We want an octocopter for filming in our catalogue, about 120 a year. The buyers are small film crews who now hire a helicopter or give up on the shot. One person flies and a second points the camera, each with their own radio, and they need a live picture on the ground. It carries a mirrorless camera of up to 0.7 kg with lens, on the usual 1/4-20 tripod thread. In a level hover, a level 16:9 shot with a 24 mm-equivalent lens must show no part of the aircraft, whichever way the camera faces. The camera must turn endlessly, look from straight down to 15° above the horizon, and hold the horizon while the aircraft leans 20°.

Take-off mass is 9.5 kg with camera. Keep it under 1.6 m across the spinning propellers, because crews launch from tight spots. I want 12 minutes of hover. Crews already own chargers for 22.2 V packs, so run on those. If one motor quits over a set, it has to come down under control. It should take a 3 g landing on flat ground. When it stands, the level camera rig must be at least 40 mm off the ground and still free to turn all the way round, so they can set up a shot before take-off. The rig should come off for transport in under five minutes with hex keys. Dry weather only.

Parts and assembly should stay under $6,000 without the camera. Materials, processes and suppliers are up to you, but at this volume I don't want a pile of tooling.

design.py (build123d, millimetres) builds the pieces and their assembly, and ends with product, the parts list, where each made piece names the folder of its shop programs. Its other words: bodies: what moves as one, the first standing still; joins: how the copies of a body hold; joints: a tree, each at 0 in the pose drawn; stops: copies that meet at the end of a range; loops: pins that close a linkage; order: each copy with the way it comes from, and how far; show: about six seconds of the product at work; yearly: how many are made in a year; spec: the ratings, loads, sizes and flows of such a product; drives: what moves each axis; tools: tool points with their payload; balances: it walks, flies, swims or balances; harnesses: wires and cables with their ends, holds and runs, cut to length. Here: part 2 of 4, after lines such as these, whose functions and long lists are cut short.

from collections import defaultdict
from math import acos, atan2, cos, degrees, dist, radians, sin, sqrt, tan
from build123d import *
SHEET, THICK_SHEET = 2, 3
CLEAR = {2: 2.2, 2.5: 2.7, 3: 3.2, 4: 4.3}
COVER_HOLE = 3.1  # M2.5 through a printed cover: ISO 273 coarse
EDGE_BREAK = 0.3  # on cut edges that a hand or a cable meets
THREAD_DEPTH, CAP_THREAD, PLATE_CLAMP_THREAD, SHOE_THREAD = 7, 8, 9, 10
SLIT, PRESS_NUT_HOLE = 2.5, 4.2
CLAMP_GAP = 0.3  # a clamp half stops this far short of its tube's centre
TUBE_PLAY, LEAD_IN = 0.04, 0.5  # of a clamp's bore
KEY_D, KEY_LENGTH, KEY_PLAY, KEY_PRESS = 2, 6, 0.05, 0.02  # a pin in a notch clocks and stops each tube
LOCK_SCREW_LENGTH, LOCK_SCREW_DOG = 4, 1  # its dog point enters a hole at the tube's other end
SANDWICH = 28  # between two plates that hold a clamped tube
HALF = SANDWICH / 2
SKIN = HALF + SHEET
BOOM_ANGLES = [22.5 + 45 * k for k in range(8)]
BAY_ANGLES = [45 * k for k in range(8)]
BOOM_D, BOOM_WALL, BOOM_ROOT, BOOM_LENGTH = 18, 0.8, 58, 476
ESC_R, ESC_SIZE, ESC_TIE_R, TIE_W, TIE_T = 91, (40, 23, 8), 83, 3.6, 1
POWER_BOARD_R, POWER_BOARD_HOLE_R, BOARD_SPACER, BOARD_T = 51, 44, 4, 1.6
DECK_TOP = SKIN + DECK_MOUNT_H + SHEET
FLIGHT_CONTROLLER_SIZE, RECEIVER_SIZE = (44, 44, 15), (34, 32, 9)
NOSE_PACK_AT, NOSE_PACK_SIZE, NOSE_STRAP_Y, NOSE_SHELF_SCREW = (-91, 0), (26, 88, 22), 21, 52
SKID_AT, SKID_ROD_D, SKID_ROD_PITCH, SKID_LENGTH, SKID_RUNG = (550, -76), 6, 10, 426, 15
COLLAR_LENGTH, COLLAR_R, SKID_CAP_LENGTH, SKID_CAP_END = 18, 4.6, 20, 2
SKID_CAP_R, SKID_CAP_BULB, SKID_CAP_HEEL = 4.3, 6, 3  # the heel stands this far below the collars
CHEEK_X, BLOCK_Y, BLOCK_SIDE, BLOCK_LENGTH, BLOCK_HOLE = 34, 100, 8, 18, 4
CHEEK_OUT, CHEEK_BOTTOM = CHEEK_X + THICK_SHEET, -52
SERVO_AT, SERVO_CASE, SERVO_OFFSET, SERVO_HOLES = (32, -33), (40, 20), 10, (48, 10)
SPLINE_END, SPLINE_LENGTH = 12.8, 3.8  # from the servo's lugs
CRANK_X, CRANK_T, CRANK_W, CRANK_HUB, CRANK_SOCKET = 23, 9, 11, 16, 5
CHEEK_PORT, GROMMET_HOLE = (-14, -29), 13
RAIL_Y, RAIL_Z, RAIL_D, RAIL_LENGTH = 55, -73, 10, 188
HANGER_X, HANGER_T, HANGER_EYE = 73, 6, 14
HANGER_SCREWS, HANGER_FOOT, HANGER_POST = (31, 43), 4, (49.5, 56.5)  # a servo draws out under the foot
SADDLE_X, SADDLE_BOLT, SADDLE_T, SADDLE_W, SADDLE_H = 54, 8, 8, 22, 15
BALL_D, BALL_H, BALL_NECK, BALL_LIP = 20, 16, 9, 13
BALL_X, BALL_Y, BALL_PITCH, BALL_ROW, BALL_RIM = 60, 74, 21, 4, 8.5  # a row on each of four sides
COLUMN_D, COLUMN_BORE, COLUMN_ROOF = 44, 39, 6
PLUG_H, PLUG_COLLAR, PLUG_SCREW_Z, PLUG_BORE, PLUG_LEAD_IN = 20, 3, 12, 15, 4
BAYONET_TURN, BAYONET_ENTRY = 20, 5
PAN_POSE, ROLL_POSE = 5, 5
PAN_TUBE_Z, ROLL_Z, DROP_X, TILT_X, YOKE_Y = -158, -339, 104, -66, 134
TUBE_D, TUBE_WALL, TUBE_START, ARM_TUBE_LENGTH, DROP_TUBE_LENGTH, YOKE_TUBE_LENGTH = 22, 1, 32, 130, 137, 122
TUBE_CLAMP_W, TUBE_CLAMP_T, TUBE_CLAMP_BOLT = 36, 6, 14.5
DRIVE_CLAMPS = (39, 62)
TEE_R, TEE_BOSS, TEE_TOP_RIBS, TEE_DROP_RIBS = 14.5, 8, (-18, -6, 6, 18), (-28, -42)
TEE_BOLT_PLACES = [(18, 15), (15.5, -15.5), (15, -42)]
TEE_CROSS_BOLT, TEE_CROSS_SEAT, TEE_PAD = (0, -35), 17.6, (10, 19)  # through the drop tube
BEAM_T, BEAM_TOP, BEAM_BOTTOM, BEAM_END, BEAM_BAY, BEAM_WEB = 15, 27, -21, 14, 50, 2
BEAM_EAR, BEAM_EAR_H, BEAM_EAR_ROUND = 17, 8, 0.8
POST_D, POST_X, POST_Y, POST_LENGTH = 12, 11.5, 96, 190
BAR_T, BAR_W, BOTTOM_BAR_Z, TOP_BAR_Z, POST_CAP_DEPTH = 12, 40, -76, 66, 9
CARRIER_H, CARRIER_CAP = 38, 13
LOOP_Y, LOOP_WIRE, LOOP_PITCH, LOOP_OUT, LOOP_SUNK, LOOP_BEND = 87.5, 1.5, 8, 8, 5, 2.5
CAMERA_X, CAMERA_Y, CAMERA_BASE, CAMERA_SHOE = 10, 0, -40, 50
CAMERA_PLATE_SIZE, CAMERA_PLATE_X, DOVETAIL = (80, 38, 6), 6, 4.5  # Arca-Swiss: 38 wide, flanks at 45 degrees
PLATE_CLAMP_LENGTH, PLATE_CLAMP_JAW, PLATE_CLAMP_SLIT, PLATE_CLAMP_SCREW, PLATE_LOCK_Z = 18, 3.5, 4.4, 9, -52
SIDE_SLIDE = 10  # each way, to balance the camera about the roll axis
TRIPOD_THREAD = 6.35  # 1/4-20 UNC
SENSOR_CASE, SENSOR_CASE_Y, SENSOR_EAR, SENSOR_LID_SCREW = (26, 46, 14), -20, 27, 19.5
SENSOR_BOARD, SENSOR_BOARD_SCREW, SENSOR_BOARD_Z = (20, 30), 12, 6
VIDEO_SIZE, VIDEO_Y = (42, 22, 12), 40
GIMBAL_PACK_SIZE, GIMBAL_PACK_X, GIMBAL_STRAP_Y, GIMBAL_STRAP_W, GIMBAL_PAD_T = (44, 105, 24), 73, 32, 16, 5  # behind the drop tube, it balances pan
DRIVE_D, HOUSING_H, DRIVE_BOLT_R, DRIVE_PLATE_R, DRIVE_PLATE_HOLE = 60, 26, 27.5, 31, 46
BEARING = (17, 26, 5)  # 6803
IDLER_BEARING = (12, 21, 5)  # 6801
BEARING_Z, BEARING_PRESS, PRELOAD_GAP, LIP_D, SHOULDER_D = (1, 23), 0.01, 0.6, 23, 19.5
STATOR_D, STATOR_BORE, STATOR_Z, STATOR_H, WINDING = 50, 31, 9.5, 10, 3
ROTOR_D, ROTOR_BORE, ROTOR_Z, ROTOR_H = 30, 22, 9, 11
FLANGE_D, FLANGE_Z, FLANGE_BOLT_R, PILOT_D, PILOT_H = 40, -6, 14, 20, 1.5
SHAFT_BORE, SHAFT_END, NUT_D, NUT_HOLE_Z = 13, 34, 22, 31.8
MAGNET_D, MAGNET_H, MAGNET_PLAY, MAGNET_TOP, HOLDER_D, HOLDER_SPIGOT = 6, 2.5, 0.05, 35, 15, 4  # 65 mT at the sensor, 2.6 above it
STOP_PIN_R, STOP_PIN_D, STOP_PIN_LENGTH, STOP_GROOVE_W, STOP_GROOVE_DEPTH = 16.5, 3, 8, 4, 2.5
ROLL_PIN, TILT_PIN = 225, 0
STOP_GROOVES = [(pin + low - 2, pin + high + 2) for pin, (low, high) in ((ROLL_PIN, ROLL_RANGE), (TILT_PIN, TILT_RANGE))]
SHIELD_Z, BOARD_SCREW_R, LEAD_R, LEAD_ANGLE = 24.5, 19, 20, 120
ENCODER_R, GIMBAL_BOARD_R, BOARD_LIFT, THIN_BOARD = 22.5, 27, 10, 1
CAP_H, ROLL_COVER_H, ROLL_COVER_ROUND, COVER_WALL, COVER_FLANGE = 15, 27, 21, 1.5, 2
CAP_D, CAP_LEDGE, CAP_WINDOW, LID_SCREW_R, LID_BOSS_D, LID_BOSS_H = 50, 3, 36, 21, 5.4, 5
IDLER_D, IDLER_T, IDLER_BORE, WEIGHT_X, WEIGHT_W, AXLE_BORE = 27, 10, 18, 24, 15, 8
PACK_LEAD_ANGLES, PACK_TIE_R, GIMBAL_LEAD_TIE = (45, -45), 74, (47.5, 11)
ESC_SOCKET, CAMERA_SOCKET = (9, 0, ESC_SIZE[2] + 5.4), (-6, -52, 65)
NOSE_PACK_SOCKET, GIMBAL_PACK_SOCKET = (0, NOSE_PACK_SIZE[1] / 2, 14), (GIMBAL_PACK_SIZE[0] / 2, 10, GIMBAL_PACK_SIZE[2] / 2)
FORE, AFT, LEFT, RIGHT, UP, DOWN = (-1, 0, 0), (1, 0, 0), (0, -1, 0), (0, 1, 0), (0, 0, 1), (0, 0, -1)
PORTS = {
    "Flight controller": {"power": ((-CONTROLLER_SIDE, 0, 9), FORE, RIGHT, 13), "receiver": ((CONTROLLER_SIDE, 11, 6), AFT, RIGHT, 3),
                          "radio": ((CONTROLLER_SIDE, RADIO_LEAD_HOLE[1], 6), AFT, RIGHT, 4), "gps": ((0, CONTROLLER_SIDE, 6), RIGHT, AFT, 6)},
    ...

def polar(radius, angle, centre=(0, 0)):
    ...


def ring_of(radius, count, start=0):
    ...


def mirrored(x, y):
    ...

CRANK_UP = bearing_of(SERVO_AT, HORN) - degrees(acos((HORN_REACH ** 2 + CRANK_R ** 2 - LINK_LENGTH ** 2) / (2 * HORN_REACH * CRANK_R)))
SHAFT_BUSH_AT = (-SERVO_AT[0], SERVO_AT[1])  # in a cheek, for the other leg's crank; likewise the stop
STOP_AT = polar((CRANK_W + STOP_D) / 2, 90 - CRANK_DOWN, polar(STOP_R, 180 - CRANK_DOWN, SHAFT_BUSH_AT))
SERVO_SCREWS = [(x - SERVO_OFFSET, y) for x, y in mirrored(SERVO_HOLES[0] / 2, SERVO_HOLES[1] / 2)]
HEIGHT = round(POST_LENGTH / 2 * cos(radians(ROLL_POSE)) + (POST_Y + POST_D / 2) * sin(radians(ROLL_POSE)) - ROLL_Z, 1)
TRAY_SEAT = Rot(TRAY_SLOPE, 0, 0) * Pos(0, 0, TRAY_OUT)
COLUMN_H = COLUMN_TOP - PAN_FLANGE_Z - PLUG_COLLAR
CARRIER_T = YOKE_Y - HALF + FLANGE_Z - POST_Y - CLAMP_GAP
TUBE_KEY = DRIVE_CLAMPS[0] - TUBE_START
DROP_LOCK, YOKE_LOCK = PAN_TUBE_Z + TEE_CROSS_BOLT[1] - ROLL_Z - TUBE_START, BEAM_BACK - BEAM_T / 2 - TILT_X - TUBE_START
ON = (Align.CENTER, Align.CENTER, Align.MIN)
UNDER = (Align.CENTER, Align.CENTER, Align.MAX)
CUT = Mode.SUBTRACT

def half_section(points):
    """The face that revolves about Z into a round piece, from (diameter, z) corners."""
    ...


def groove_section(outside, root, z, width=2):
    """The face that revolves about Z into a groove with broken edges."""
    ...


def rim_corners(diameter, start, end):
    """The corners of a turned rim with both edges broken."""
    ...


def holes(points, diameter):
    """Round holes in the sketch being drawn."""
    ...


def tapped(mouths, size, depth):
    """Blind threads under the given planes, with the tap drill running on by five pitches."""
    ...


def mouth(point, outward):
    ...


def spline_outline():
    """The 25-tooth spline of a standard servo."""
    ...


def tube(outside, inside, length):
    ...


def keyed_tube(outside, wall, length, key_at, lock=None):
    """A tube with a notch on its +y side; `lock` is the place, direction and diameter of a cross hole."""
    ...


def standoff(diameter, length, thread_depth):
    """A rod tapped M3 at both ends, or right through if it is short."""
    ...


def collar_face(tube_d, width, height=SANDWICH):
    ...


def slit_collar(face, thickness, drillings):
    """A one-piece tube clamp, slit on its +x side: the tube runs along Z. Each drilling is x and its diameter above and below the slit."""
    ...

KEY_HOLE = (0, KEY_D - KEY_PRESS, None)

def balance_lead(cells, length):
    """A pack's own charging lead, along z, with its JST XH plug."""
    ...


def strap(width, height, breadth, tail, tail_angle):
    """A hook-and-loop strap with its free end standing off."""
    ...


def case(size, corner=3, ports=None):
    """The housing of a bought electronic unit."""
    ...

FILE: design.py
def make_servo():
    """A standard servo; its lugs bear on z = 0 and its output stands on the Z axis."""
    with BuildPart() as part:
        with BuildSketch(Plane.XY.offset(-30)):
            with Locations((-SERVO_OFFSET, 0)):
                RectangleRounded(*SERVO_CASE, 1.5)
        extrude(amount=38)
        with BuildSketch():
            with Locations((-SERVO_OFFSET, 0)):
                RectangleRounded(54, 18, 2)
            holes(SERVO_SCREWS, 3.4)
        extrude(amount=-2.5)
        Cylinder(4.03, 8, align=ON, mode=CUT)
    return part.part


def make_servo_shaft():
    with BuildPart() as part:
        Cylinder(4, SPLINE_END - SPLINE_LENGTH, align=ON)
        with BuildSketch():
            Polygon(*spline_outline(), align=None)
        extrude(amount=SPLINE_END)
        with Locations((0, 0, SPLINE_END)):
            Cylinder(3 / 2, 7, align=UNDER, mode=CUT)
    return part.part


def make_skid_collar():
    """The rods run along Z; the tab lies on the outside of the leg rail, which ends at z = 0."""
    with BuildPart() as part:
        with BuildSketch(Plane.XY.offset(-6)):
            SlotCenterToCenter(SKID_ROD_PITCH, 2 * COLLAR_R, rotation=90)
        extrude(amount=COLLAR_LENGTH)
        chamfer(part.faces().filter_by(Axis.Z).edges(), 0.6)
        with BuildSketch():
            SlotCenterPoint((-SKID_RUNG / 2 - 1, 0), (-SKID_RUNG, 0), 12)
        extrude(amount=4)
        with Locations((-COLLAR_R, 0, 0)):
            Box(5, 12, 5, align=UNDER)  # butts on the rail's end
        with GridLocations(0, SKID_ROD_PITCH, 1, 2):
            Hole(SKID_ROD_D / 2 + 0.05)
        with Locations((-SKID_RUNG, 0)):
            Hole(CLEAR[3] / 2)
    return part.part


def make_skid_rod():
    return tube(SKID_ROD_D, SKID_ROD_D - 2 * TUBE_WALL, SKID_LENGTH)


def make_skid_cap():
    """A rubber bulb over both rods; its heel, toward +x, meets the ground first."""
    bulge = COLLAR_R + SKID_CAP_HEEL - SKID_CAP_BULB
    with BuildPart() as part:
        for z, x, radius in ((-SKID_CAP_END, bulge, SKID_CAP_BULB), (5, bulge, SKID_CAP_BULB), (11, 0, SKID_CAP_R + 0.3),
                             (SKID_CAP_LENGTH - SKID_CAP_END, 0, SKID_CAP_R)):
            with BuildSketch(Plane.XY.offset(z)):
                with Locations((x, 0)):
                    SlotCenterToCenter(SKID_ROD_PITCH, 2 * radius, rotation=90)
        loft(ruled=True)
        fillet(part.edges().group_by(Axis.Z)[0], 2.5)
        with GridLocations(0, SKID_ROD_PITCH, 1, 2):
            Cylinder(SKID_ROD_D / 2 - 0.1, SKID_CAP_LENGTH, align=ON, mode=CUT)
    return part.part


# ---------------------------------------------------------------- payload rails and isolator

def make_rail_hanger():
    toe, sole, (inner, outer) = HANGER_SCREWS[0] - 4, -SKIN - HANGER_FOOT, HANGER_POST
    with BuildPart() as part:
        with BuildSketch() as outline:
            Polygon((toe, -SKIN), (toe, sole), (inner, sole), (inner, RAIL_Z), (2 * RAIL_Y - inner, RAIL_Z), (outer, sole - 6), (outer, -SKIN), align=None)
            with Locations((RAIL_Y, RAIL_Z)):
                Circle(HANGER_EYE / 2 + 3)
            fillet([v for v in outline.vertices() if RAIL_Z + 1 < v.Y < RAIL_Z + 12], 4)
            fillet(outline.vertices().sort_by_distance((inner, sole, 0))[0], 3.2)
            holes([(RAIL_Y, RAIL_Z)], HANGER_EYE)
        extrude(amount=HANGER_T / 2, both=True)
        with Locations(*[mouth((y, -SKIN, 0), (0, 1, 0)) for y in HANGER_SCREWS]):
            Hole(CLEAR[3] / 2, HANGER_FOOT)
    return part.part


def make_rail_grommet():
    edge = HANGER_T / 2
    with BuildPart() as part:
        revolve(half_section([(RAIL_D - 0.2, -edge - 1.5), (HANGER_EYE + 2, -edge - 1.5), (HANGER_EYE + 2, -edge), (HANGER_EYE, -edge),
                              (HANGER_EYE, edge), (HANGER_EYE + 2, edge), (HANGER_EYE + 2, edge + 1.5), (RAIL_D - 0.2, edge + 1.5)]))
    return part.part


def make_payload_rail():
    return standoff(RAIL_D, RAIL_LENGTH, THREAD_DEPTH)


def make_rail_bar():
    with BuildPart() as part:
        with BuildSketch() as outline:
            Rectangle(2 * RAIL_Y, 14)
            with GridLocations(2 * RAIL_Y, 0, 2, 1):
                Circle(9.5)
            fillet([v for v in outline.vertices() if abs(v.Y) > 1], 10)
            holes(ring_of(RAIL_Y, 2), CLEAR[3])
        extrude(amount=SHEET)
    return part.part


def make_rail_saddle():
    """A slit collar on the rail; the isolator's base lies flat on its lower jaw."""
    return slit_collar(collar_face(RAIL_D, SADDLE_W, SADDLE_H), SADDLE_T, [(x, 3, CLEAR[3]) for x in (-SADDLE_BOLT, SADDLE_BOLT)])


SADDLE_SCREWS = mirrored(SADDLE_X, RAIL_Y - SADDLE_BOLT) + mirrored(SADDLE_X, RAIL_Y + SADDLE_BOLT)
BALL_STEPS = [BALL_PITCH * (k - (BALL_ROW - 1) / 2) for k in range(BALL_ROW)]
BALLS = [p for step in BALL_STEPS for side in (-1, 1) for p in ((side * BALL_X, step), (step, side * BALL_Y))]
ISOLATOR_X, ISOLATOR_Y, ISOLATOR_ARM = BALL_X + BALL_RIM, BALL_Y + BALL_RIM, BALL_STEPS[-1] + BALL_RIM
FLANGE_BOLTS = ring_of(FLANGE_BOLT_R, 4, 45)


def make_isolator_base():
    with BuildPart() as part:
        with BuildSketch() as outline:
            Rectangle(2 * ISOLATOR_X, 2 * ISOLATOR_Y)
            chamfer(outline.vertices(), 24)
            fillet(outline.vertices(), 10)
            RectangleRounded(2 * BALL_X - 24, 2 * BALL_Y - 24, 12, mode=CUT)
            holes(mirrored(HANGER_X + 1, RAIL_Y), 18)  # clear of the hangers' grommets
            holes(BALLS, BALL_NECK)
            holes(SADDLE_SCREWS, CLEAR[3])
        extrude(amount=THICK_SHEET)
    return part.part


def make_isolator_top():
    """Its side arms lie over the payload rails, which catch it if the balls should fail."""
    with BuildPart() as part:
        with BuildSketch() as outline:
            Rectangle(2 * ISOLATOR_X, 2 * ISOLATOR_ARM)
            Rectangle(2 * ISOLATOR_ARM, 2 * ISOLATOR_Y)
            fillet(outline.vertices(), 8)
            Circle(PLUG_BORE / 2, mode=CUT)
            with GridLocations(0, 2 * BALL_Y - 52, 1, 2):
                RectangleRounded(40, 28, 8, mode=CUT)
            holes(BALLS, BALL_NECK)
            holes(FLANGE_BOLTS, CLEAR[3])
        extrude(amount=THICK_SHEET)
    return part.part


def make_damper_ball():
    """Each carries 2 N in the hover, and 7.4 N at the most when the gimbal's weight leans 25 degrees."""
    end = -THICK_SHEET - 2
    lower = [(BALL_NECK - 4, end), (BALL_LIP - 2, end), (BALL_LIP, -THICK_SHEET), (BALL_NECK, -THICK_SHEET), (BALL_NECK, 0), (BALL_D - 6, 0),
             (BALL_D - 2, 2.5), (BALL_D, 6)]
    with BuildPart() as part:
        revolve(half_section([*lower, *[(d, BALL_H - z) for d, z in reversed(lower)]]))
    return part.part


COLUMN_GROOVES = (20, 26, 32)


def bayonet_slot():
    """Seen from +y, with x along the column: the plug's pin goes up it and round to its end, where the screw holes line up."""
    height, entry = PLUG_SCREW_Z - PLUG_COLLAR, (COLUMN_D + COLUMN_BORE) / 4 * sin(radians(BAYONET_TURN))
    with BuildSketch() as slot:
        SlotCenterPoint((height, entry / 2), (height, 0), STOP_PIN_D + 0.2)
        SlotCenterPoint((height / 2 - 2, entry), (height, entry), BAYONET_ENTRY)
    return slot.face()


def make_mount_column():
    slot = bayonet_slot()
    with BuildPart() as part:
        revolve(half_section([(COLUMN_BORE + 1, 0), *rim_corners(COLUMN_D, 0, COLUMN_H), (PLUG_BORE, COLUMN_H), (PLUG_BORE, COLUMN_H - COLUMN_ROOF),
                              (COLUMN_BORE, COLUMN_H - COLUMN_ROOF), (COLUMN_BORE, 0.5)]))
        for z in COLUMN_GROOVES:
            revolve(groove_section(COLUMN_D, COLUMN_D - 1.6, z), mode=CUT)
        with Locations(*FLANGE_BOLTS):
            Hole(3 / 2)
        with Locations(mouth((0, 0, PLUG_SCREW_Z - PLUG_COLLAR), (1, 0, 0))):
            Hole(CLEAR[4] / 2)
        with BuildSketch(Plane.ZX):
            add(slot)
        extrude(amount=COLUMN_D, mode=CUT)
    return part.part


def make_mount_plug():
    spigot, recess = COLUMN_BORE - 0.06, PILOT_H + 1
    with BuildPart() as part:
        revolve(half_section([(PILOT_D, 0), (COLUMN_D, 0), (COLUMN_D, PLUG_COLLAR), (spigot, PLUG_COLLAR), (spigot, PLUG_H - PLUG_LEAD_IN),
                              (spigot - 3, PLUG_H), (PLUG_BORE, PLUG_H), (PLUG_BORE, recess), (PILOT_D, recess)]))
        with Locations(*FLANGE_BOLTS):
            Hole(CLEAR[3] / 2)
        tapped([mouth((side * spigot / 2, 0, PLUG_SCREW_Z), (side, 0, 0)) for side in (-1, 1)], 4, THREAD_DEPTH)
        with Locations(mouth((0, COLUMN_D / 2, PLUG_SCREW_Z), RIGHT)):
            Cylinder((STOP_PIN_D - 0.02) / 2, COLUMN_D / 2, align=UNDER, mode=CUT)  # for the bayonet pin
    return part.part


# ---------------------------------------------------------------- gimbal drives

DRIVE_BOLTS = ring_of(DRIVE_BOLT_R, 4, 45)
DRIVE_CLAMP_BOLTS = [(x, side * TUBE_CLAMP_BOLT) for x in DRIVE_CLAMPS for side in (-1, 1)]
IDLER_BOLTS = [(WEIGHT_X, side * TUBE_CLAMP_BOLT) for side in (-1, 1)]
BOARD_SCREWS = ring_of(BOARD_SCREW_R, 2, 90)
LEAD_HOLE, LEAD_HOLE_D = polar(LEAD_R - 0.5, LEAD_ANGLE), 6
HOUSING_GROOVES = (10.5, 13.5)


def make_drive_housing():
    seat, floor = BEARING[1] - BEARING_PRESS, BEARING_Z[0] + BEARING[2]
    with BuildPart() as part:
        revolve(half_section([(LIP_D, 0), *rim_corners(DRIVE_D, 0, HOUSING_H), (STATOR_D + 0.8, HOUSING_H), (STATOR_D, HOUSING_H - 0.4),
                              (STATOR_D, STATOR_Z), (STATOR_D - 2, STATOR_Z), (STATOR_D - 2, floor), (seat + 0.8, floor), (seat, floor - 0.4),
                              (seat, BEARING_Z[0]), (LIP_D, BEARING_Z[0])]))
        for z in HOUSING_GROOVES:
            revolve(groove_section(DRIVE_D, DRIVE_D - 1, z), mode=CUT)
        tapped([mouth((*p, z), (0, 0, way)) for p in DRIVE_BOLTS for z, way in ((0, -1), (HOUSING_H, 1))], 2.5, THREAD_DEPTH)
        with BuildSketch():
            for start, end in STOP_GROOVES:
                SlotArc(Edge.make_circle(STOP_PIN_R, start_angle=start, end_angle=end), STOP_GROOVE_W)
        extrude(amount=STOP_GROOVE_DEPTH, dir=(0, 0, 1), mode=CUT)
    return part.part


def make_end_shield():
    seat, front, floor, spigot = BEARING[1], BEARING_Z[1], SANDWICH + PRELOAD_GAP, STATOR_D - 0.04
    with BuildPart() as part:
        revolve(half_section([(seat + 0.8, front), (31, front), (31, SHIELD_Z), (spigot - 0.6, SHIELD_Z), (spigot, SHIELD_Z + 0.3), (spigot, HOUSING_H),
                              (DRIVE_D, HOUSING_H), (DRIVE_D, SANDWICH), (31, SANDWICH), (31, floor + 1), (LIP_D, floor + 1), (LIP_D, floor),
                              (seat, floor), (seat, front + 0.4)]))
        for points, diameter in ((DRIVE_BOLTS, CLEAR[2.5]), (BOARD_SCREWS, 2), ([LEAD_HOLE], LEAD_HOLE_D)):
            with Locations(*points):
                Hole(diameter / 2)
    return part.part


def flange_corners(bore, shoulder):
    """The flanged end that a drive shaft and the idler axle share, from the bore round to the bearing's shoulder."""
    pilot, end = PILOT_D - 0.04, FLANGE_Z - PILOT_H
    return [(bore, end), (pilot - 0.6, end), (pilot, end + 0.3), (pilot, FLANGE_Z), *rim_corners(FLANGE_D, FLANGE_Z, shoulder)]


def make_drive_shaft():
    with BuildPart() as part:
        revolve(half_section([*flange_corners(SHAFT_BORE, -0.5), (SHOULDER_D, -0.5), (SHOULDER_D, BEARING_Z[0]), (BEARING[0], BEARING_Z[0]),
                              (BEARING[0], SHAFT_END - 0.7), (BEARING[0] - 1.4, SHAFT_END), (SHAFT_BORE, SHAFT_END)]))
        for points, diameter in ((FLANGE_BOLTS, 3), ([(STOP_PIN_R, 0)], STOP_PIN_D - 0.02)):
            with Locations(*points):
                Hole(diameter / 2)
    return part.part


def make_rotor_sleeve():
    bore, seat, start, end = BEARING[0] - 0.03, ROTOR_BORE - 0.06, BEARING_Z[0] + BEARING[2], BEARING_Z[1]
    with BuildPart() as part:
        revolve(half_section([(bore + 0.6, start), (SHOULDER_D, start), (SHOULDER_D, start + 1.5), (25, start + 1.5), (25, ROTOR_Z), (seat, ROTOR_Z),
                              (seat, end - 3), (SHOULDER_D, end - 1.5), (SHOULDER_D, end), (bore, end), (bore, start + 0.3)]))
    return part.part


def make_shaft_nut():  # M17 x 1
    with BuildPart() as part:
        revolve(half_section([(BEARING[0] + 0.2, SANDWICH), (SHOULDER_D, SANDWICH), (SHOULDER_D, SANDWICH + 1.5), (NUT_D, SANDWICH + 1.5), (NUT_D, SHAFT_END),
                              (BEARING[0], SHAFT_END), (BEARING[0], SANDWICH + 1.5), (BEARING[0] + 0.2, SANDWICH + 1.5)]))
        with Locations(*[mouth((side * NUT_D / 2, 0, NUT_HOLE_Z), (side, 0, 0)) for side in (-1, 1)]):
            Cylinder(1, 1, align=UNDER, mode=CUT)  # for a hook spanner
    return part.part


def make_magnet_holder():
    """Centres the encoder's magnet in the end of the shaft."""
    spigot, start, pocket = SHAFT_BORE - 0.04, SHAFT_END - HOLDER_SPIGOT, MAGNET_D + MAGNET_PLAY
    with BuildPart() as part:
        revolve(half_section([(0, start), (spigot - 1, start), (spigot, start + 0.5), (spigot, SHAFT_END), (HOLDER_D, SHAFT_END), (HOLDER_D, MAGNET_TOP),
                              (pocket, MAGNET_TOP), (pocket, MAGNET_TOP - MAGNET_H), (0, MAGNET_TOP - MAGNET_H)]))
    return part.part


def make_gimbal_stator():
    with BuildPart() as part:
        Cylinder(STATOR_D / 2 - 0.03, STATOR_H, align=ON)
        with Locations((0, 0, STATOR_H / 2)):
            with PolarLocations(LEAD_R, 12):
                Box(6, 8, STATOR_H + 2 * WINDING)
        Hole(STATOR_BORE / 2)
    return part.part


def make_encoder_board():
    with BuildPart() as part:
        with BuildSketch():
            Circle(ENCODER_R)
            holes(BOARD_SCREWS, CLEAR[2])
        extrude(amount=BOARD_T)
    return part.part


def make_gimbal_board():
    with BuildPart() as part:
        with BuildSketch():
            Circle(GIMBAL_BOARD_R)
            holes(DRIVE_BOLTS, 9)
            holes(BOARD_SCREWS, CLEAR[2])
        extrude(amount=BOARD_T)
    return part.part


PLATE_END, PLATE_W = DRIVE_CLAMPS[1] + 5, TUBE_CLAMP_W + 2


def drive_plate(shelf):
    """One side of a sandwich that holds a drive on the end of its tube."""
    with BuildPart() as part:
        with BuildSketch() as outline:
            Circle(DRIVE_PLATE_R)
            Rectangle(PLATE_END, PLATE_W, align=(Align.MIN, Align.CENTER))
            if shelf:
                with Locations((GIMBAL_PACK_X, 0)):
                    Rectangle(GIMBAL_PACK_SIZE[0], 2 * GIMBAL_STRAP_Y + GIMBAL_STRAP_W + 10)
            fillet([v for v in outline.vertices() if v.X > 0 and abs(v.Y) > 1], 4)
            Circle(DRIVE_PLATE_HOLE / 2, mode=CUT)
            holes(DRIVE_BOLTS, CLEAR[2.5])
            holes(DRIVE_CLAMP_BOLTS, CLEAR[3])
            if shelf:
                with Locations(GIMBAL_LEAD_TIE):
                    with GridLocations(6, 0, 2, 1):
                        SlotCenterToCenter(TIE_W, 2.4, rotation=90, mode=CUT)
        extrude(amount=SHEET)
    return part.part


def make_drive_plate():
    return drive_plate(shelf=False)


def make_pack_plate():
    """The roll drive's rear plate, with a shelf for the gimbal's pack."""
    return drive_plate(shelf=True)


def make_gimbal_pack():
    housing = case(GIMBAL_PACK_SIZE, 4)
    charging = Plane(origin=(GIMBAL_PACK_SIZE[0] / 2, 46, 14), x_dir=UP, z_dir=AFT) * balance_lead(6, 24)
    with BuildPart() as part:
        add([housing, charging])
        with Locations(GIMBAL_PACK_SOCKET):
            Box(12.4, 10.5, 5.5, mode=CUT)  # XT30 socket
    return part.part


GIMBAL_PACK_STACK = SHEET + GIMBAL_PAD_T + GIMBAL_PACK_SIZE[2]


def make_gimbal_pack_strap():
    return strap(GIMBAL_PACK_SIZE[0], GIMBAL_PACK_STACK, GIMBAL_STRAP_W, 14, 150)


def make_idler_plate():
    start = WEIGHT_X - WEIGHT_W / 2
    with BuildPart() as part:
        with BuildSketch():
            with Locations((start, 0)):
                RectangleRounded(PLATE_END - start, PLATE_W, 3, align=(Align.MIN, Align.CENTER))
            holes(IDLER_BOLTS + DRIVE_CLAMP_BOLTS, CLEAR[3])
        extrude(amount=SHEET)
    return part.part


def make_tube_clamp():
    bolts = [(x, CLEAR[3], CLEAR[3]) for x in (-TUBE_CLAMP_BOLT, TUBE_CLAMP_BOLT)]
    return slit_collar(collar_face(TUBE_D, TUBE_CLAMP_W), TUBE_CLAMP_T, [*bolts, KEY_HOLE])


LID_SCREWS = ring_of(LID_SCREW_R, 4, 13)


def make_drive_cap():
    with BuildPart() as part:
        revolve(half_section([(0, 0), (2 * DRIVE_PLATE_R, 0), (2 * DRIVE_PLATE_R, COVER_FLANGE), (CAP_D, COVER_FLANGE), (CAP_D, CAP_H), (0, CAP_H)]))
        with BuildSketch(Plane.YZ):  # hood over the cable
            RectangleRounded(14, 2 * (CAP_H - 4), 4)
            split(bisect_by=Plane.XZ, keep=Keep.BOTTOM)
        extrude(amount=DRIVE_PLATE_R - 1)
        Cylinder(CAP_D / 2 - COVER_WALL, CAP_H - CAP_LEDGE, align=ON, mode=CUT)
        Hole(CAP_WINDOW / 2)
        with Locations(*[(*p, CAP_H) for p in LID_SCREWS]):
            Cylinder(LID_BOSS_D / 2, LID_BOSS_H, align=UNDER)
        with BuildSketch(Plane.YZ):
            RectangleRounded(14 - 2 * COVER_WALL, 2 * (CAP_H - 4 - COVER_WALL), 2.5)
        extrude(amount=DRIVE_PLATE_R + 1, mode=CUT)
        for points, diameter in ((DRIVE_BOLTS, COVER_HOLE), (LID_SCREWS, 1.7)):
            with Locations(*points):
                Hole(diameter / 2)
    return part.part


def make_cap_lid():
    with BuildPart() as part:
        Cylinder(CAP_D / 2, COVER_WALL, align=ON)
        chamfer(part.edges().sort_by(Axis.Z)[-1], 0.6)
        with Locations(*LID_SCREWS):
            Hole(2.4 / 2)
    return part.part


def make_roll_cover():
    with BuildPart() as room:
        Cylinder(DRIVE_PLATE_R - COVER_WALL, ROLL_COVER_H - COVER_WALL, align=ON)
        fillet(room.edges().sort_by(Axis.Z)[-1], ROLL_COVER_ROUND - COVER_WALL)
        with Locations(*DRIVE_BOLTS):
            Hole(4)
    with BuildPart() as part:
        Cylinder(DRIVE_PLATE_R, ROLL_COVER_H, align=ON)
        fillet(part.edges().sort_by(Axis.Z)[-1], ROLL_COVER_ROUND)
        add(room.part, mode=CUT)
        with Locations(*DRIVE_BOLTS):
            Hole(COVER_HOLE / 2)
        with BuildSketch(Plane.XY.offset(COVER_FLANGE)):  # flutes for the screws
            with PolarLocations(DRIVE_BOLT_R + 3, 4, 45):
                SlotCenterToCenter(6, 5.2)
        extrude(amount=ROLL_COVER_H, mode=CUT)
        with BuildSketch(Plane.YZ):  # cable slots, above and below
            RectangleRounded(24, 2 * (BOARD_LIFT + 5), 1.5)
        extrude(amount=DRIVE_PLATE_R + 1, both=True, mode=CUT)
    return part.part


def make_idler_housing():
    """In brass, like its spacer, to balance the tilt drive about the roll axis."""
    with BuildPart() as part:
        with BuildSketch() as outline:
            Circle(IDLER_D / 2)
            Rectangle(WEIGHT_X, IDLER_D, align=(Align.MIN, Align.CENTER))
            with Locations((WEIGHT_X, 0)):
                Rectangle(WEIGHT_W, PLATE_W)
            fillet([v for v in outline.vertices() if 1 < v.X and abs(v.Y) < IDLER_D / 2 + 1], 4.5)
            Circle(IDLER_BORE / 2, mode=CUT)
            holes(IDLER_BOLTS, CLEAR[3])
        extrude(amount=IDLER_T)
        with Locations((0, 0, IDLER_T)):  # flush with the back, so that the circlip stands in the open
            Cylinder((IDLER_BEARING[1] - BEARING_PRESS) / 2, IDLER_BEARING[2], align=UNDER, mode=CUT)
    return part.part


def make_idler_spacer():
    with BuildPart() as part:
        with BuildSketch():
            with Locations((WEIGHT_X, 0)):
                Rectangle(WEIGHT_W, PLATE_W)
            holes(IDLER_BOLTS, CLEAR[3])
        extrude(amount=SANDWICH - IDLER_T)
    return part.part


AXLE_FLANGE_T, AXLE_END, AXLE_GROOVE, AXLE_GROOVE_W = 3.5, 13, 11.5, 1.1  # groove for DIN 471 12
IDLER_BEARING_Z = IDLER_T - IDLER_BEARING[2]


def make_idler_axle():
    journal, back, land = IDLER_BEARING[0], FLANGE_Z + AXLE_FLANGE_T, IDLER_T + AXLE_GROOVE_W
    with BuildPart() as part:
        revolve(half_section([*flange_corners(AXLE_BORE, back), (14.5, back), (14.5, IDLER_BEARING_Z), (journal, IDLER_BEARING_Z), (journal, IDLER_T),
                              (AXLE_GROOVE, IDLER_T), (AXLE_GROOVE, land), (journal, land), (journal, AXLE_END - 0.4), (journal - 0.8, AXLE_END),
                              (AXLE_BORE, AXLE_END)]))
        chamfer(part.edges().filter_by(GeomType.CIRCLE).group_by(SortBy.RADIUS)[0], EDGE_BREAK)  # a cable turns in the bore
        with Locations(*FLANGE_BOLTS):
            Hole(3 / 2)
    return part.part


# ---------------------------------------------------------------- gimbal arms and camera cage

def make_arm_tube():
    """The tee slides along its overhang to balance the pan axis."""
    return keyed_tube(TUBE_D, TUBE_WALL, ARM_TUBE_LENGTH, TUBE_KEY)


def make_drop_tube():
    return keyed_tube(TUBE_D, TUBE_WALL, DROP_TUBE_LENGTH, TUBE_KEY, (DROP_LOCK, AFT, CLEAR[3]))


def make_yoke_tube():
    return keyed_tube(TUBE_D, TUBE_WALL, YOKE_TUBE_LENGTH, TUBE_KEY, (YOKE_LOCK, AFT, KEY_D + KEY_PLAY))


def make_tube_plug():
    stem = TUBE_D - 2 * TUBE_WALL + 0.04
    with BuildPart() as part:
        revolve(half_section([(0, 0), (stem - 3, 0), (stem - 3, -8), (stem - 1, -8), (stem, -7), (stem, 0), (TUBE_D, 0), (TUBE_D - 2, 1.5), (0, 2)]))
    return part.part


TEE_BOLTS = [(side * x, y) for x, y in TEE_BOLT_PLACES for side in (-1, 1)]
TEE_HALF_LENGTH, TEE_DROP = TEE_TOP_RIBS[-1] + 5, 5 - TEE_DROP_RIBS[-1]
BEAM_BOLTS = ring_of(FLANGE_BOLT_R, 4, 45 + ROLL_PIN)


def tee_seats(seat_d):
    with BuildPart() as part:
        Cylinder(seat_d / 2, 4 * TUBE_D, rotation=(0, 90, 0))
        Cylinder((seat_d + TUBE_PLAY) / 2, 3 * TUBE_D, rotation=(90, 0, 0), align=ON)
    return part.part


def tee_body(seat_d):
    """Half of the ribbed clamp that hangs the drop tube, along -Y, from the pan tube, along X."""
    along, down, seats = (0, 90, 0), (90, 0, 0), tee_seats(seat_d)
    with BuildPart() as part:
        Cylinder(TEE_R, 2 * TEE_HALF_LENGTH, rotation=along)
        Cylinder(TEE_R - 0.2, TEE_DROP, rotation=down, align=ON)
        with Locations(*[(x, 0) for x in TEE_TOP_RIBS]):
            Cylinder(TEE_R + 3, 5, rotation=along)
        with Locations(*[(0, y) for y in TEE_DROP_RIBS]):
            Cylinder(TEE_R + 3, 5, rotation=down)
        with Locations(TEE_CROSS_BOLT):
            Box(*TEE_PAD, TEE_CROSS_SEAT, align=ON)
        with Locations(*TEE_BOLTS):
            Cylinder(4.5, TEE_BOSS, align=ON)
            with Locations((0, 0, TEE_BOSS)):
                Cylinder(3.8, TEE_R, align=ON, mode=CUT)
        add(seats, mode=CUT)
        split(bisect_by=Plane.XY.offset(CLAMP_GAP))
    return part.part


def make_tee_half():
    body = tee_body(TUBE_D)
    with BuildPart() as part:
        add(body)
        with Locations(*TEE_BOLTS, TEE_CROSS_BOLT):
            Hole(CLEAR[3] / 2)
    return part.part


def beam_edge(y, middle):
    """The point at y on the beam's upper or lower edge, which runs from `middle` at the centre to the tube's boss."""
    end = BEAM_END if middle > 0 else -BEAM_END
    return (y, middle + (end - middle) * abs(y) / YOKE_Y)

def roll_beam_face():
    """A Warren truss with a slit clamp at each end."""
    nodes = [beam_edge(BEAM_BAY * (k + 1) / 2 - 3, BEAM_TOP if k % 2 else BEAM_BOTTOM) for k in range(5)]
    nodes = [beam_edge(nodes[0][0] - 2, BEAM_TOP), *nodes[:-1], beam_edge(YOKE_Y - 15, BEAM_BOTTOM), beam_edge(YOKE_Y - 15, BEAM_TOP)]
    with BuildSketch() as bays:
        for corners in zip(nodes, nodes[1:], nodes[2:]):
            add(Face(Wire.make_polygon([(y, z * 0.94) for y, z in corners]).offset_2d(-BEAM_WEB / 2)))
        fillet(bays.vertices(), 2.2)
    with BuildSketch() as face:
        ear = YOKE_Y + BEAM_EAR + 4
        Polygon((0, BEAM_BOTTOM), (YOKE_Y + 6, -BEAM_END), (ear - 8, -BEAM_EAR_H), (ear, -BEAM_EAR_H), (ear, BEAM_EAR_H), (ear - 8, BEAM_EAR_H),
                (YOKE_Y + 6, BEAM_END), (YOKE_Y - 12, BEAM_END), beam_edge(YOKE_Y - 15, BEAM_TOP), (0, BEAM_TOP), align=None)
        add(bays.sketch, mode=CUT)
        holes([(YOKE_Y, 0)], TUBE_D + TUBE_PLAY)
        with Locations((YOKE_Y, 0)):
            Rectangle(2 * BEAM_EAR, 4.2, align=(Align.MIN, Align.CENTER), mode=CUT)
        fillet(face.vertices().group_by(Axis.X)[-1], BEAM_EAR_ROUND)
        mirror(about=Plane.YZ)
        Circle(PILOT_D / 2, mode=CUT)
        holes(BEAM_BOLTS, CLEAR[3])
    return face.face()


def make_roll_beam():
    """Its back, which meets the roll flange, lies at z = BEAM_T."""
    face = roll_beam_face()
    with BuildPart() as part:
        extrude(face, amount=BEAM_T, dir=UP)
        front, *_, back = part.edges().group_by(Axis.Z)
        pilot = front.filter_by(lambda edge: edge.is_closed).sort_by(SortBy.RADIUS)[-1]
        chamfer([pilot, *[edge for edge in front + back if not edge.is_closed]], EDGE_BREAK)
        with Locations(*ring_of(YOKE_Y, 2)):
            bore = (TUBE_D + TUBE_PLAY) / 2
            Cone(bore + LEAD_IN, bore - LEAD_IN, 2 * LEAD_IN, align=ON, mode=CUT)
            with Locations(mouth((0, 0, BEAM_T / 2), (0, 1, 0))):
                Cylinder(3 / 2, BEAM_END, align=ON, mode=CUT)  # for the lock screws
        with Locations(*[mouth((side * (YOKE_Y + BEAM_EAR), 0, BEAM_T / 2), (0, 1, 0)) for side in (-1, 1)]):
            Cylinder(3 / 2, 10, align=ON, mode=CUT)
            Cylinder(CLEAR[3] / 2, 10, align=UNDER, mode=CUT)
    return part.part


LOOP_HOLES, LOOP_HOLE_D = [(BAR_W / 2, y, BAR_T / 2 + z) for y, z in mirrored(LOOP_Y, LOOP_PITCH / 2)], LOOP_WIRE + 0.1


def make_bar_loop():
    with BuildPart() as part:
        with BuildLine() as wire:
            FilletPolyline((-LOOP_SUNK, -LOOP_PITCH / 2), (LOOP_OUT, -LOOP_PITCH / 2), (LOOP_OUT, LOOP_PITCH / 2), (-LOOP_SUNK, LOOP_PITCH / 2),
                           radius=LOOP_BEND)
        with BuildSketch(Plane(origin=(-LOOP_SUNK, -LOOP_PITCH / 2, 0), z_dir=AFT)):
            Circle(LOOP_WIRE / 2)
        sweep(path=wire.line)
    return part.part


def cage_bar(waist, pad, screw_y):
    """A bar between the two pairs of posts, with half of a clamp at each end and a slot in which the camera slides sideways."""
    reach = POST_Y - CLAMP_GAP
    with BuildPart() as part:
        with BuildSketch() as outline:
            Rectangle(waist, 2 * reach)
            with GridLocations(0, 2 * reach - 11, 1, 2):
                Rectangle(BAR_W, 11)
            if pad:
                with Locations((0, CAMERA_Y)):
                    Rectangle(pad, pad + SIDE_SLIDE)
            fillet([v for v in outline.vertices() if abs(v.Y) < reach - 1], 2.2)
            holes(mirrored(POST_X, POST_Y), POST_D)
            with Locations((0, CAMERA_Y)):
                SlotCenterToCenter(2 * (screw_y + SIDE_SLIDE), 4.5, rotation=90, mode=CUT)
            with GridLocations(0, 2 * 55, 1, 2):
                RectangleRounded(waist - 7 if pad else waist - 12, 56, 2.2, mode=CUT)
        extrude(amount=BAR_T)
        tapped([mouth((0, side * reach, BAR_T / 2), (0, side, 0)) for side in (-1, 1)], 3, CAP_THREAD)
        with Locations(*[mouth(p, AFT) for p in LOOP_HOLES]):
            Cylinder(LOOP_HOLE_D / 2, LOOP_SUNK, align=UNDER, mode=CUT)
    return part.part


BOTTOM_BAR_W = 30
SENSOR_SCREWS = [SENSOR_CASE_Y + side * SENSOR_EAR for side in (-1, 1)]


def make_bottom_bar():
    bar = cage_bar(BOTTOM_BAR_W, 0, PLATE_CLAMP_SCREW)
    with BuildPart() as part:
        add(bar)
        tapped([mouth((BOTTOM_BAR_W / 2, y, BAR_T / 2), (1, 0, 0)) for y in SENSOR_SCREWS], 3, THREAD_DEPTH)
    return part.part


def make_top_bar():
    return cage_bar(13, 26, 0)


def make_post_cap():
    with BuildPart() as part:
        with BuildSketch() as outline:
            with Locations((0, CLAMP_GAP)):
                Rectangle(BAR_W, POST_CAP_DEPTH - CLAMP_GAP, align=(Align.CENTER, Align.MIN))
            fillet(outline.vertices().group_by(Axis.Y)[-1], 7)
            holes(ring_of(POST_X, 2), POST_D)
        extrude(amount=BAR_T / 2, both=True)
        with Locations(mouth((0, 0, 0), (0, 1, 0))):
            Hole(CLEAR[3] / 2)
    return part.part


def make_cage_post():
    return tube(POST_D, POST_D - 2 * BOOM_WALL, POST_LENGTH)


CARRIER_SEAT = 6  # under the flange screws' heads


def make_cage_carrier():
    """Bolts to a tilt flange at z = 0 and seats two posts, which run along Y."""
    with BuildPart() as part:
        with BuildSketch():
            RectangleRounded(BAR_W, CARRIER_H, 2)
            Circle(AXLE_BORE / 2, mode=CUT)
            holes(FLANGE_BOLTS, CLEAR[3])
        extrude(amount=CARRIER_T)
        Cylinder(PILOT_D / 2, PILOT_H + 0.5, align=ON, mode=CUT)
        with Locations(*[(*p, CARRIER_SEAT) for p in FLANGE_BOLTS]):
            Cylinder(3, CARRIER_T, align=ON, mode=CUT)
        with Locations(*[mouth((x, 0, CARRIER_T + CLAMP_GAP), (0, 1, 0)) for x in (-POST_X, POST_X)]):
            Hole(POST_D / 2)
        tapped([mouth((0, y, CARRIER_T), (0, 0, 1)) for y in (-CARRIER_CAP, CARRIER_CAP)], 3, CAP_THREAD)
    return part.part


PLATE_CLAMP_BASE, PLATE_CLAMP_SEAT = BOTTOM_BAR_Z + BAR_T, CAMERA_BASE - CAMERA_PLATE_SIZE[2]
PLATE_CLAMP_SIDE = CAMERA_PLATE_SIZE[1] / 2 + 1 + PLATE_CLAMP_JAW
PLATE_LOCK_THREAD = PLATE_CLAMP_SIDE - PLATE_CLAMP_JAW - PLATE_CLAMP_SLIT


def make_plate_clamp():
    """Takes the camera plate, which slides along Z; one screw from the side draws the sprung jaw on to its dovetail."""
    side, base, seat, top, cutter = PLATE_CLAMP_SIDE, PLATE_CLAMP_BASE, PLATE_CLAMP_SEAT, CAMERA_BASE - 1.5, PLATE_CLAMP_SLIT
    corner = (CAMERA_PLATE_SIZE[1] / 2 + TUBE_PLAY, CAMERA_BASE - DOVETAIL)
    relief = polar(cutter / 2, 225, polar(0.4, -45, corner))
    with BuildSketch() as way:
        with Locations((0, seat)):
            Rectangle(relief[0] - cutter / 2, top - seat, align=Align.MIN)
        SlotCenterPoint(polar(3, 135, relief), relief, cutter)  # the flank, running into a cutter relief
        mirror(about=Plane.YZ)
    with BuildPart() as part:
        with BuildSketch():
            with Locations((0, base)):
                RectangleRounded(2 * side, top - base, 1.5, align=(Align.CENTER, Align.MIN))
            add(way.sketch, mode=CUT)
            with Locations((0, seat)):
                RectangleRounded(14, 8, cutter / 2, mode=CUT)  # passes the camera screw's head
            slit, root = -PLATE_LOCK_THREAD - cutter / 2, base + PLATE_CLAMP_JAW + cutter / 2
            SlotCenterPoint((slit, (root + relief[1]) / 2), (slit, root), cutter, mode=CUT)
        extrude(amount=PLATE_CLAMP_LENGTH / 2, both=True)
        tapped([mouth((y, base, 0), (0, -1, 0)) for y in (-PLATE_CLAMP_SCREW, PLATE_CLAMP_SCREW)], 4, PLATE_CLAMP_THREAD)
        tapped([mouth((-PLATE_LOCK_THREAD, PLATE_LOCK_Z, 0), FORE)], 4, CAP_THREAD)
        with Locations(mouth((-PLATE_LOCK_THREAD, PLATE_LOCK_Z, 0), FORE)):
            Cylinder(CLEAR[4] / 2, side, align=ON, mode=CUT)
    return part.part


def make_camera_plate():
    length, width, thickness = CAMERA_PLATE_SIZE
    with BuildPart() as part:
        with BuildSketch():
            with Locations((CAMERA_PLATE_X, 0)):
                RectangleRounded(length, width, 3)
                SlotOverall(length - 16, TRIPOD_THREAD + 0.25, mode=CUT)  # 1/4-20 camera screw, tightened off the gimbal
        extrude(amount=thickness)
        with BuildSketch(Plane.YZ):
            Trapezoid(width + 2 * (thickness - DOVETAIL), thickness, 45, align=(Align.CENTER, Align.MIN))
        extrude(amount=length, both=True, mode=Mode.INTERSECT)
    return part.part


SHOE_RAIL_W = 15


def make_shoe_rail():
    """Steadies the camera by its accessory shoe."""
    with BuildPart() as part:
        with BuildSketch() as outline:
            Polygon((-58, CAMERA_SHOE + 2), (-6, CAMERA_SHOE + 2), (-2, CAMERA_SHOE), (22, CAMERA_SHOE), (22, TOP_BAR_Z - 5), (13, TOP_BAR_Z), (-13, TOP_BAR_Z),
                    (-20, TOP_BAR_Z - 4), (-58, TOP_BAR_Z - 4), align=None)
            fillet(outline.vertices(), 2.2)
            with Locations((-36, CAMERA_SHOE + 7)):
                SlotOverall(34, 5, mode=CUT)
        extrude(amount=SHOE_RAIL_W / 2, both=True)
        tapped([mouth((0, TOP_BAR_Z, 0), (0, 1, 0))], 4, SHOE_THREAD)
    return part.part


BAYONET = [(0, -4), (41, -4), (41, -2), (38, -2), (38, 0)]


def make_camera():
    """A mirrorless body; the tripod socket is at the origin and the lens looks along -x."""
    throat = revolve(half_section([*BAYONET, (0, 0)]))
    with BuildPart() as part:
        with BuildSketch():
            with Locations((1, 6)):
                RectangleRounded(38, 116, 9)
            with Locations((-16, 49)):
                RectangleRounded(44, 30, 12)  # grip
        extrude(amount=72)
        fillet(part.edges().group_by(Axis.Z)[-1], 4)
        with BuildSketch(Plane.XY.offset(70)):
            RectangleRounded(44, 46, 8)
        extrude(amount=CAMERA_SHOE - CAMERA_BASE - 70, taper=18)  # finder
        with Locations((24, 0, 76)):
            Box(14, 30, 18)  # eyepiece
        with Locations((21, -6, 32)):
            Box(5, 78, 52)  # screen
        with Locations((2, -37, 72), (2, 38, 72), (-26, 50, 70)):
            Cylinder(8, 6, align=ON)  # dials and release
        with Locations(mouth((-18, 0, -CAMERA_BASE), (-1, 0, 0))):
            Cylinder(28, 3, align=ON)  # lens mount
            add(Pos(0, 0, 3) * throat, mode=CUT)
        with Locations(mouth(CAMERA_SOCKET, LEFT)):
            Cylinder(3.6 / 2, 15, align=UNDER, mode=CUT)  # 3.5 mm video jack: signal on the tip, ground on the sleeve
        Cylinder(TRIPOD_THREAD / 2, 7, align=ON, mode=CUT)
    return part.part


def make_lens():
    with BuildPart() as part:
        revolve(half_section([*BAYONET, (48, 0), (48, 5), (45, 6), (45, 8), (43, 8), (43, 19), (48, 20), (48, 23), (47, 23), (47, 24), (50, 24), (50, 33),
                              (46, 34), (46, 40), (42, 40), (41, 37), (33, 37), (32, 35), (24, 35), (14, 36.4), (0, 37)]))
        for diameter, z in ((43, 11), (43, 15), (50, 26), (50, 28), (50, 30)):  # grooves of the aperture and focus rings
            revolve(half_section([(diameter - 1, z), (diameter, z), (diameter, z + 0.8), (diameter - 1, z + 0.8)]), mode=CUT)
    return part.part


def make_camera_screw():
    with BuildPart() as part:
        Cylinder(5.5, 3, align=ON)
        Cylinder(TRIPOD_THREAD / 2, 11, align=UNDER)
        with Locations((0, 0, 3)):
            Box(12, 1.5, 2.4, mode=CUT)
    return part.part


def make_sensor_case():
    length, width, height = SENSOR_CASE
    with BuildPart() as part:
        with BuildSketch():
            RectangleRounded(length, width, 2)
            with Locations((-length / 2, 0)):
                Rectangle(3, 2 * SENSOR_EAR + 8, align=(Align.MIN, Align.CENTER))
        extrude(amount=height)
        with BuildSketch(Plane.XY.offset(COVER_WALL)):
            RectangleRounded(length - 2 * COVER_WALL, width - 2 * COVER_WALL, 1)
            holes(ring_of(SENSOR_LID_SCREW, 2, 90), 6)
        extrude(amount=height, mode=CUT)
        with Locations(*ring_of(SENSOR_BOARD_SCREW, 2, 90)):
            Cylinder(2.6, SENSOR_BOARD_Z, align=ON)
        with Locations(*ring_of(SENSOR_BOARD_SCREW, 2, 90), *ring_of(SENSOR_LID_SCREW, 2, 90)):
            Hole(1.7 / 2)
        with Locations(*[mouth((-length / 2, side * SENSOR_EAR, BAR_T / 2), (1, 0, 0)) for side in (-1, 1)]):
            Hole(CLEAR[3] / 2)
        with Locations((6, -width / 2, height)):
            Box(5, 6, 12, mode=CUT)  # cable notch
    return part.part


def make_sensor_lid():
    with BuildPart() as part:
        with BuildSketch():
            RectangleRounded(SENSOR_CASE[0] - 0.4, SENSOR_CASE[1], 2)
            holes(ring_of(SENSOR_LID_SCREW, 2, 90), 2.4)
        extrude(amount=SHEET)
    return part.part


def make_sensor_board():
    with BuildPart() as part:
        with BuildSketch():
            RectangleRounded(*SENSOR_BOARD, 2)
            holes(ring_of(SENSOR_BOARD_SCREW, 2, 90), 2.4)
        extrude(amount=THIN_BOARD)
    return part.part


def make_video_transmitter():
    _, width, height = VIDEO_SIZE
    housing = case(VIDEO_SIZE, 2, PORTS["Video transmitter"])
    with BuildPart() as part:
        add(housing)
        with Locations((-4, 0, height)):
            with GridLocations(0, 4, 1, 4):
                Box(26, 1.6, 4, mode=CUT)  # cooling fins
        with Locations(mouth((-12, width / 2, 5), RIGHT)):
            Cylinder(1.6, 30, align=ON)  # whip aerial
            Cylinder(2.6, 8, align=ON)
    return part.part


# ---------------------------------------------------------------- standard parts

HEADS = {"ISO4762": {2: (3.8, 2, 1.5), 3: (5.5, 3, 2.5), 4: (7, 4, 3)}, "ISO7380": {2.5: (4.7, 1.4, 1.5), 3: (5.7, 1.65, 2)},
         "TAPPING": {2.2: (4.2, 1.8, 1.5)}}  # across, high, key
WASHER_T = 0.8


def make_screw(standard, size, length):
    across, high, key = HEADS[standard][size]
    crown = ([(across, 0.9 * high), (0.91 * across, high)] if standard == "ISO4762" else
             [(across, 0.2 * high), (0.8 * across, 0.7 * high), (0.46 * across, high)])
    with BuildPart() as part:
        revolve(half_section([(0, -length), (size, -length), (size, 0), (across, 0), *crown, (0, high)]))
        with BuildSketch(Plane.XY.offset(high)):
            RegularPolygon(key / 2, 6, major_radius=False)
        extrude(amount=-0.55 * high, mode=CUT)
    return part.part


def make_countersunk_screw():
    with BuildPart() as part:
        revolve(half_section([(0, -10), (3, -10), (3, -1.86), (6.72, 0), (0, 0)]))
        with BuildSketch():
            RegularPolygon(1, 6, major_radius=False)
        extrude(amount=-1.3, mode=CUT)
    return part.part


def make_lock_screw():
    with BuildPart() as part:
        Cylinder(3 / 2, LOCK_SCREW_LENGTH - LOCK_SCREW_DOG, align=UNDER)
        Cylinder(KEY_D / 2, LOCK_SCREW_LENGTH, align=UNDER)
        with BuildSketch():
            RegularPolygon(0.75, 6, major_radius=False)
        extrude(amount=-1.5, mode=CUT)
    return part.part


def make_circlip():
    with BuildPart() as part:
        with BuildSketch():
            with Locations((-0.4, 0)):
                Circle(AXLE_GROOVE / 2 + 1.4)
            lugs = [polar(AXLE_GROOVE / 2 + 1.6, angle) for angle in (-17, 17)]
            with Locations(*lugs):
                Circle(1.7)
            holes(lugs, 1.7)
            Circle(AXLE_GROOVE / 2, mode=CUT)
            Rectangle(AXLE_GROOVE, 1, align=(Align.MIN, Align.CENTER), mode=CUT)
        extrude(amount=1)
    return part.part


def make_nut(height):
    with BuildPart() as part:
        with BuildSketch():
            RegularPolygon(5.5 / 2, 6, major_radius=False)
        extrude(amount=2.4)
        Cylinder(2.5, height, align=ON)
        Hole(3 / 2)
    return part.part


def make_press_nut():
    with BuildPart() as part:
        revolve(half_section([(3, -0.9), (PRESS_NUT_HOLE, -0.9), (PRESS_NUT_HOLE, 0), (6.3, 0), (6.3, 1.5), (3, 1.5)]))
    return part.part


def make_clip(groove, outside, thickness, opening):
    with BuildPart() as part:
        with BuildSketch():
            Circle(outside / 2)
            Circle(groove / 2, mode=CUT)
            Rectangle(outside, opening, align=(Align.MIN, Align.CENTER), mode=CUT)
        extrude(amount=thickness)
    return part.part


def make_inner_ring(bore, outside, width):
    return tube(bore + 2.9, bore, width)


def make_outer_ring(bore, outside, width):
    return tube(outside, bore + 3, width)


# ---------------------------------------------------------------- where each copy goes, in the order of assembly

HUB = Pos(0, 0, HEIGHT)
PAN = HUB * Rot(0, 0, PAN_POSE)
ROLL = PAN * Pos(0, 0, ROLL_Z) * Rot(ROLL_POSE, 0, 0)
TILT = ROLL * Pos(TILT_X, 0, 0)
ALONG_X = Plane.YZ.location  # a piece's x, y, z along y, z, x
UPRIGHT = Plane.XZ.location  # a piece's x, y, z along x, z, -y
FLIP = Rot(180, 0, 0)
BOOMS = [HUB * Rot(0, 0, angle) for angle in BOOM_ANGLES]
BAYS = [HUB * Rot(0, 0, angle) for angle in BAY_ANGLES]
SIDES = {"right": HUB, "left": HUB * Rot(0, 0, 180)}
TRAYS = [side * TRAY_SEAT for side in SIDES.values()]
NOSE_SHELF = HUB * Pos(*NOSE_PACK_AT, -SKIN - BOARD_SPACER) * FLIP
PAN_DRIVE = PAN * Pos(0, 0, PAN_TUBE_Z + HALF) * FLIP
ROLL_DRIVE = PAN * Plane(origin=(DROP_X - HALF, 0, ROLL_Z), x_dir=UP, z_dir=(1, 0, 0)).location
TILT_DRIVE = TILT * Pos(0, HALF - YOKE_Y, 0) * UPRIGHT
IDLER = TILT * Pos(0, YOKE_Y - HALF, 0) * UPRIGHT * FLIP
TEE = PAN * Pos(DROP_X, 0, PAN_TUBE_Z) * UPRIGHT
CAMERA = TILT * Pos(CAMERA_X, CAMERA_Y, CAMERA_BASE)
SENSOR = TILT * Pos((BOTTOM_BAR_W + SENSOR_CASE[0]) / 2, SENSOR_CASE_Y, BOTTOM_BAR_Z + BAR_T) * FLIP
PILOT_RECEIVER = HUB * Pos(0, 0, DECK_TOP + FLIGHT_CONTROLLER_SIZE[2])
OPERATOR_RECEIVER = PAN * Pos(sum(DRIVE_CLAMPS) / 2, -TUBE_CLAMP_W / 2 - 1, PAN_TUBE_Z) * UPRIGHT
VIDEO = TILT * Pos(0, VIDEO_Y, TOP_BAR_Z + BAR_T) * Rot(0, 0, -90)
GIMBAL_PACK = ROLL_DRIVE * Pos(GIMBAL_PACK_X, 0, SANDWICH + SHEET + GIMBAL_PAD_T)

# Every screw and nut in metal, the drives' shaft nuts too, goes in with medium threadlocker unless it has a nylon ring.
places, bodies, joins, order = defaultdict(list), defaultdict(list, frame=[]), [], []


def point(frame, *xyz):
    return [round(v, 3) for v in (frame * Pos(*xyz)).position]


def heading(frame, *xyz):
    return [round(v, 5) for v in ((frame * Pos(*xyz)).position - frame.position).normalized()]


class Bench:
    """Notes the place, the body and the way in of every copy; a named bench is a group built aside."""

    def __init__(self, name=None, body="frame"):
        self.name, self.body, self.steps = name, body, [] if name else order

    def place(self, piece, spot, body=None):
        places[piece].append(spot)
        copy = f"{piece}-{len(places[piece])}"
        bodies[body or self.body].append(copy)
        return copy

    def put(self, piece, *spots, way=UP, travel=25, body=None, also=()):
        """Puts copies in from `way`, which is given in the piece's own axes."""
        copies, by_way = [self.place(piece, spot, body) for spot in spots], defaultdict(list)
        for copy, spot in zip(copies, spots):
            by_way[tuple(heading(spot, *way))].append(copy)
        self.steps += [{"put": [*some, *also], "from": list(towards), "travel": travel} for towards, some in by_way.items()]
        return copies[0] if len(copies) == 1 else copies

    def screw(self, piece, frame, points, z, flip=False, body=None):
        """Screws or nuts that bear on the plane z of a frame, from above or from below."""
        return self.put(piece, *[frame * Pos(*p, z) * (FLIP if flip else Pos()) for p in points], travel=42 if piece.endswith(("35", "40")) else 22, body=body)

    def fit(self, group, frame, way, travel=40, **more):
        self.steps += [{"group": group.name, "steps": group.steps}, {"put": [f"@{group.name}"], "from": heading(frame, *way), "travel": travel, **more}]


def join(how, first, *others):
    joins.extend([first, other, how] for other in others)


def fit_key(bench, collar, spot):
    join("press", collar, bench.put("Key pin", spot * mouth((0, HALF - KEY_LENGTH, 0), (0, 1, 0)), travel=8))


def build_retract(bench, name, side):
    """One cheek with the servo, shaft and crank of one leg, and the bush and stop of the other."""
    cheek, across, moving = Bench(f"{name} cheek"), side * ALONG_X, f"{name} crank"
    outside = -CHEEK_OUT
    plate = cheek.put("Cheek", across * Pos(0, 0, outside))
    join("press", plate, *cheek.screw("Press nut M3", across * Pos(*SERVO_AT), SERVO_SCREWS, -CHEEK_X))
    join("glue", plate, cheek.put("Shaft bush", across * Pos(*SHAFT_BUSH_AT, -CHEEK_X) * FLIP, way=DOWN))
    cheek.put("Cheek grommet", across * Pos(*CHEEK_PORT, outside))
    cheek.put("Cheek block", *[side * Pos(outside - BLOCK_SIDE / 2, y, -SKIN - BLOCK_SIDE / 2) * turn for y, turn in ((BLOCK_Y, Pos()), (-BLOCK_Y, FLIP))],
              way=(-1, 0, 0))
    cheek.screw("Button screw M3x10", across, [(way * (BLOCK_Y - BLOCK_HOLE), -SKIN - BLOCK_SIDE / 2) for way in (-1, 1)], -CHEEK_X)
    cheek.put("Crank stop", across * Pos(*STOP_AT, -CHEEK_X))
    cheek.screw("Button screw M3x10", across, [STOP_AT], outside, flip=True)
    servo, turned = across * Pos(*SERVO_AT, outside), Rot(0, 0, CRANK_UP)
    cheek.put("Servo", servo, way=DOWN, also=[cheek.place("Servo shaft", servo * turned, moving)])
    cheek.screw("Button screw M3x8", servo, SERVO_SCREWS, -2.5, flip=True)
    shaft, axis = Bench(f"{name} shaft", moving), across * Pos(*SERVO_AT) * turned
    pinned = [shaft.put("Cross shaft", axis), shaft.put("Crank", axis * Pos(0, 0, CRANK_X))]
    join("press", shaft.put("Spring pin", axis * mouth((0, -CRANK_HUB / 2, CRANK_X + CRANK_T / 2), RIGHT)), *pinned)
    cheek.fit(shaft, axis, UP)
    bench.fit(cheek, across, DOWN, 90)
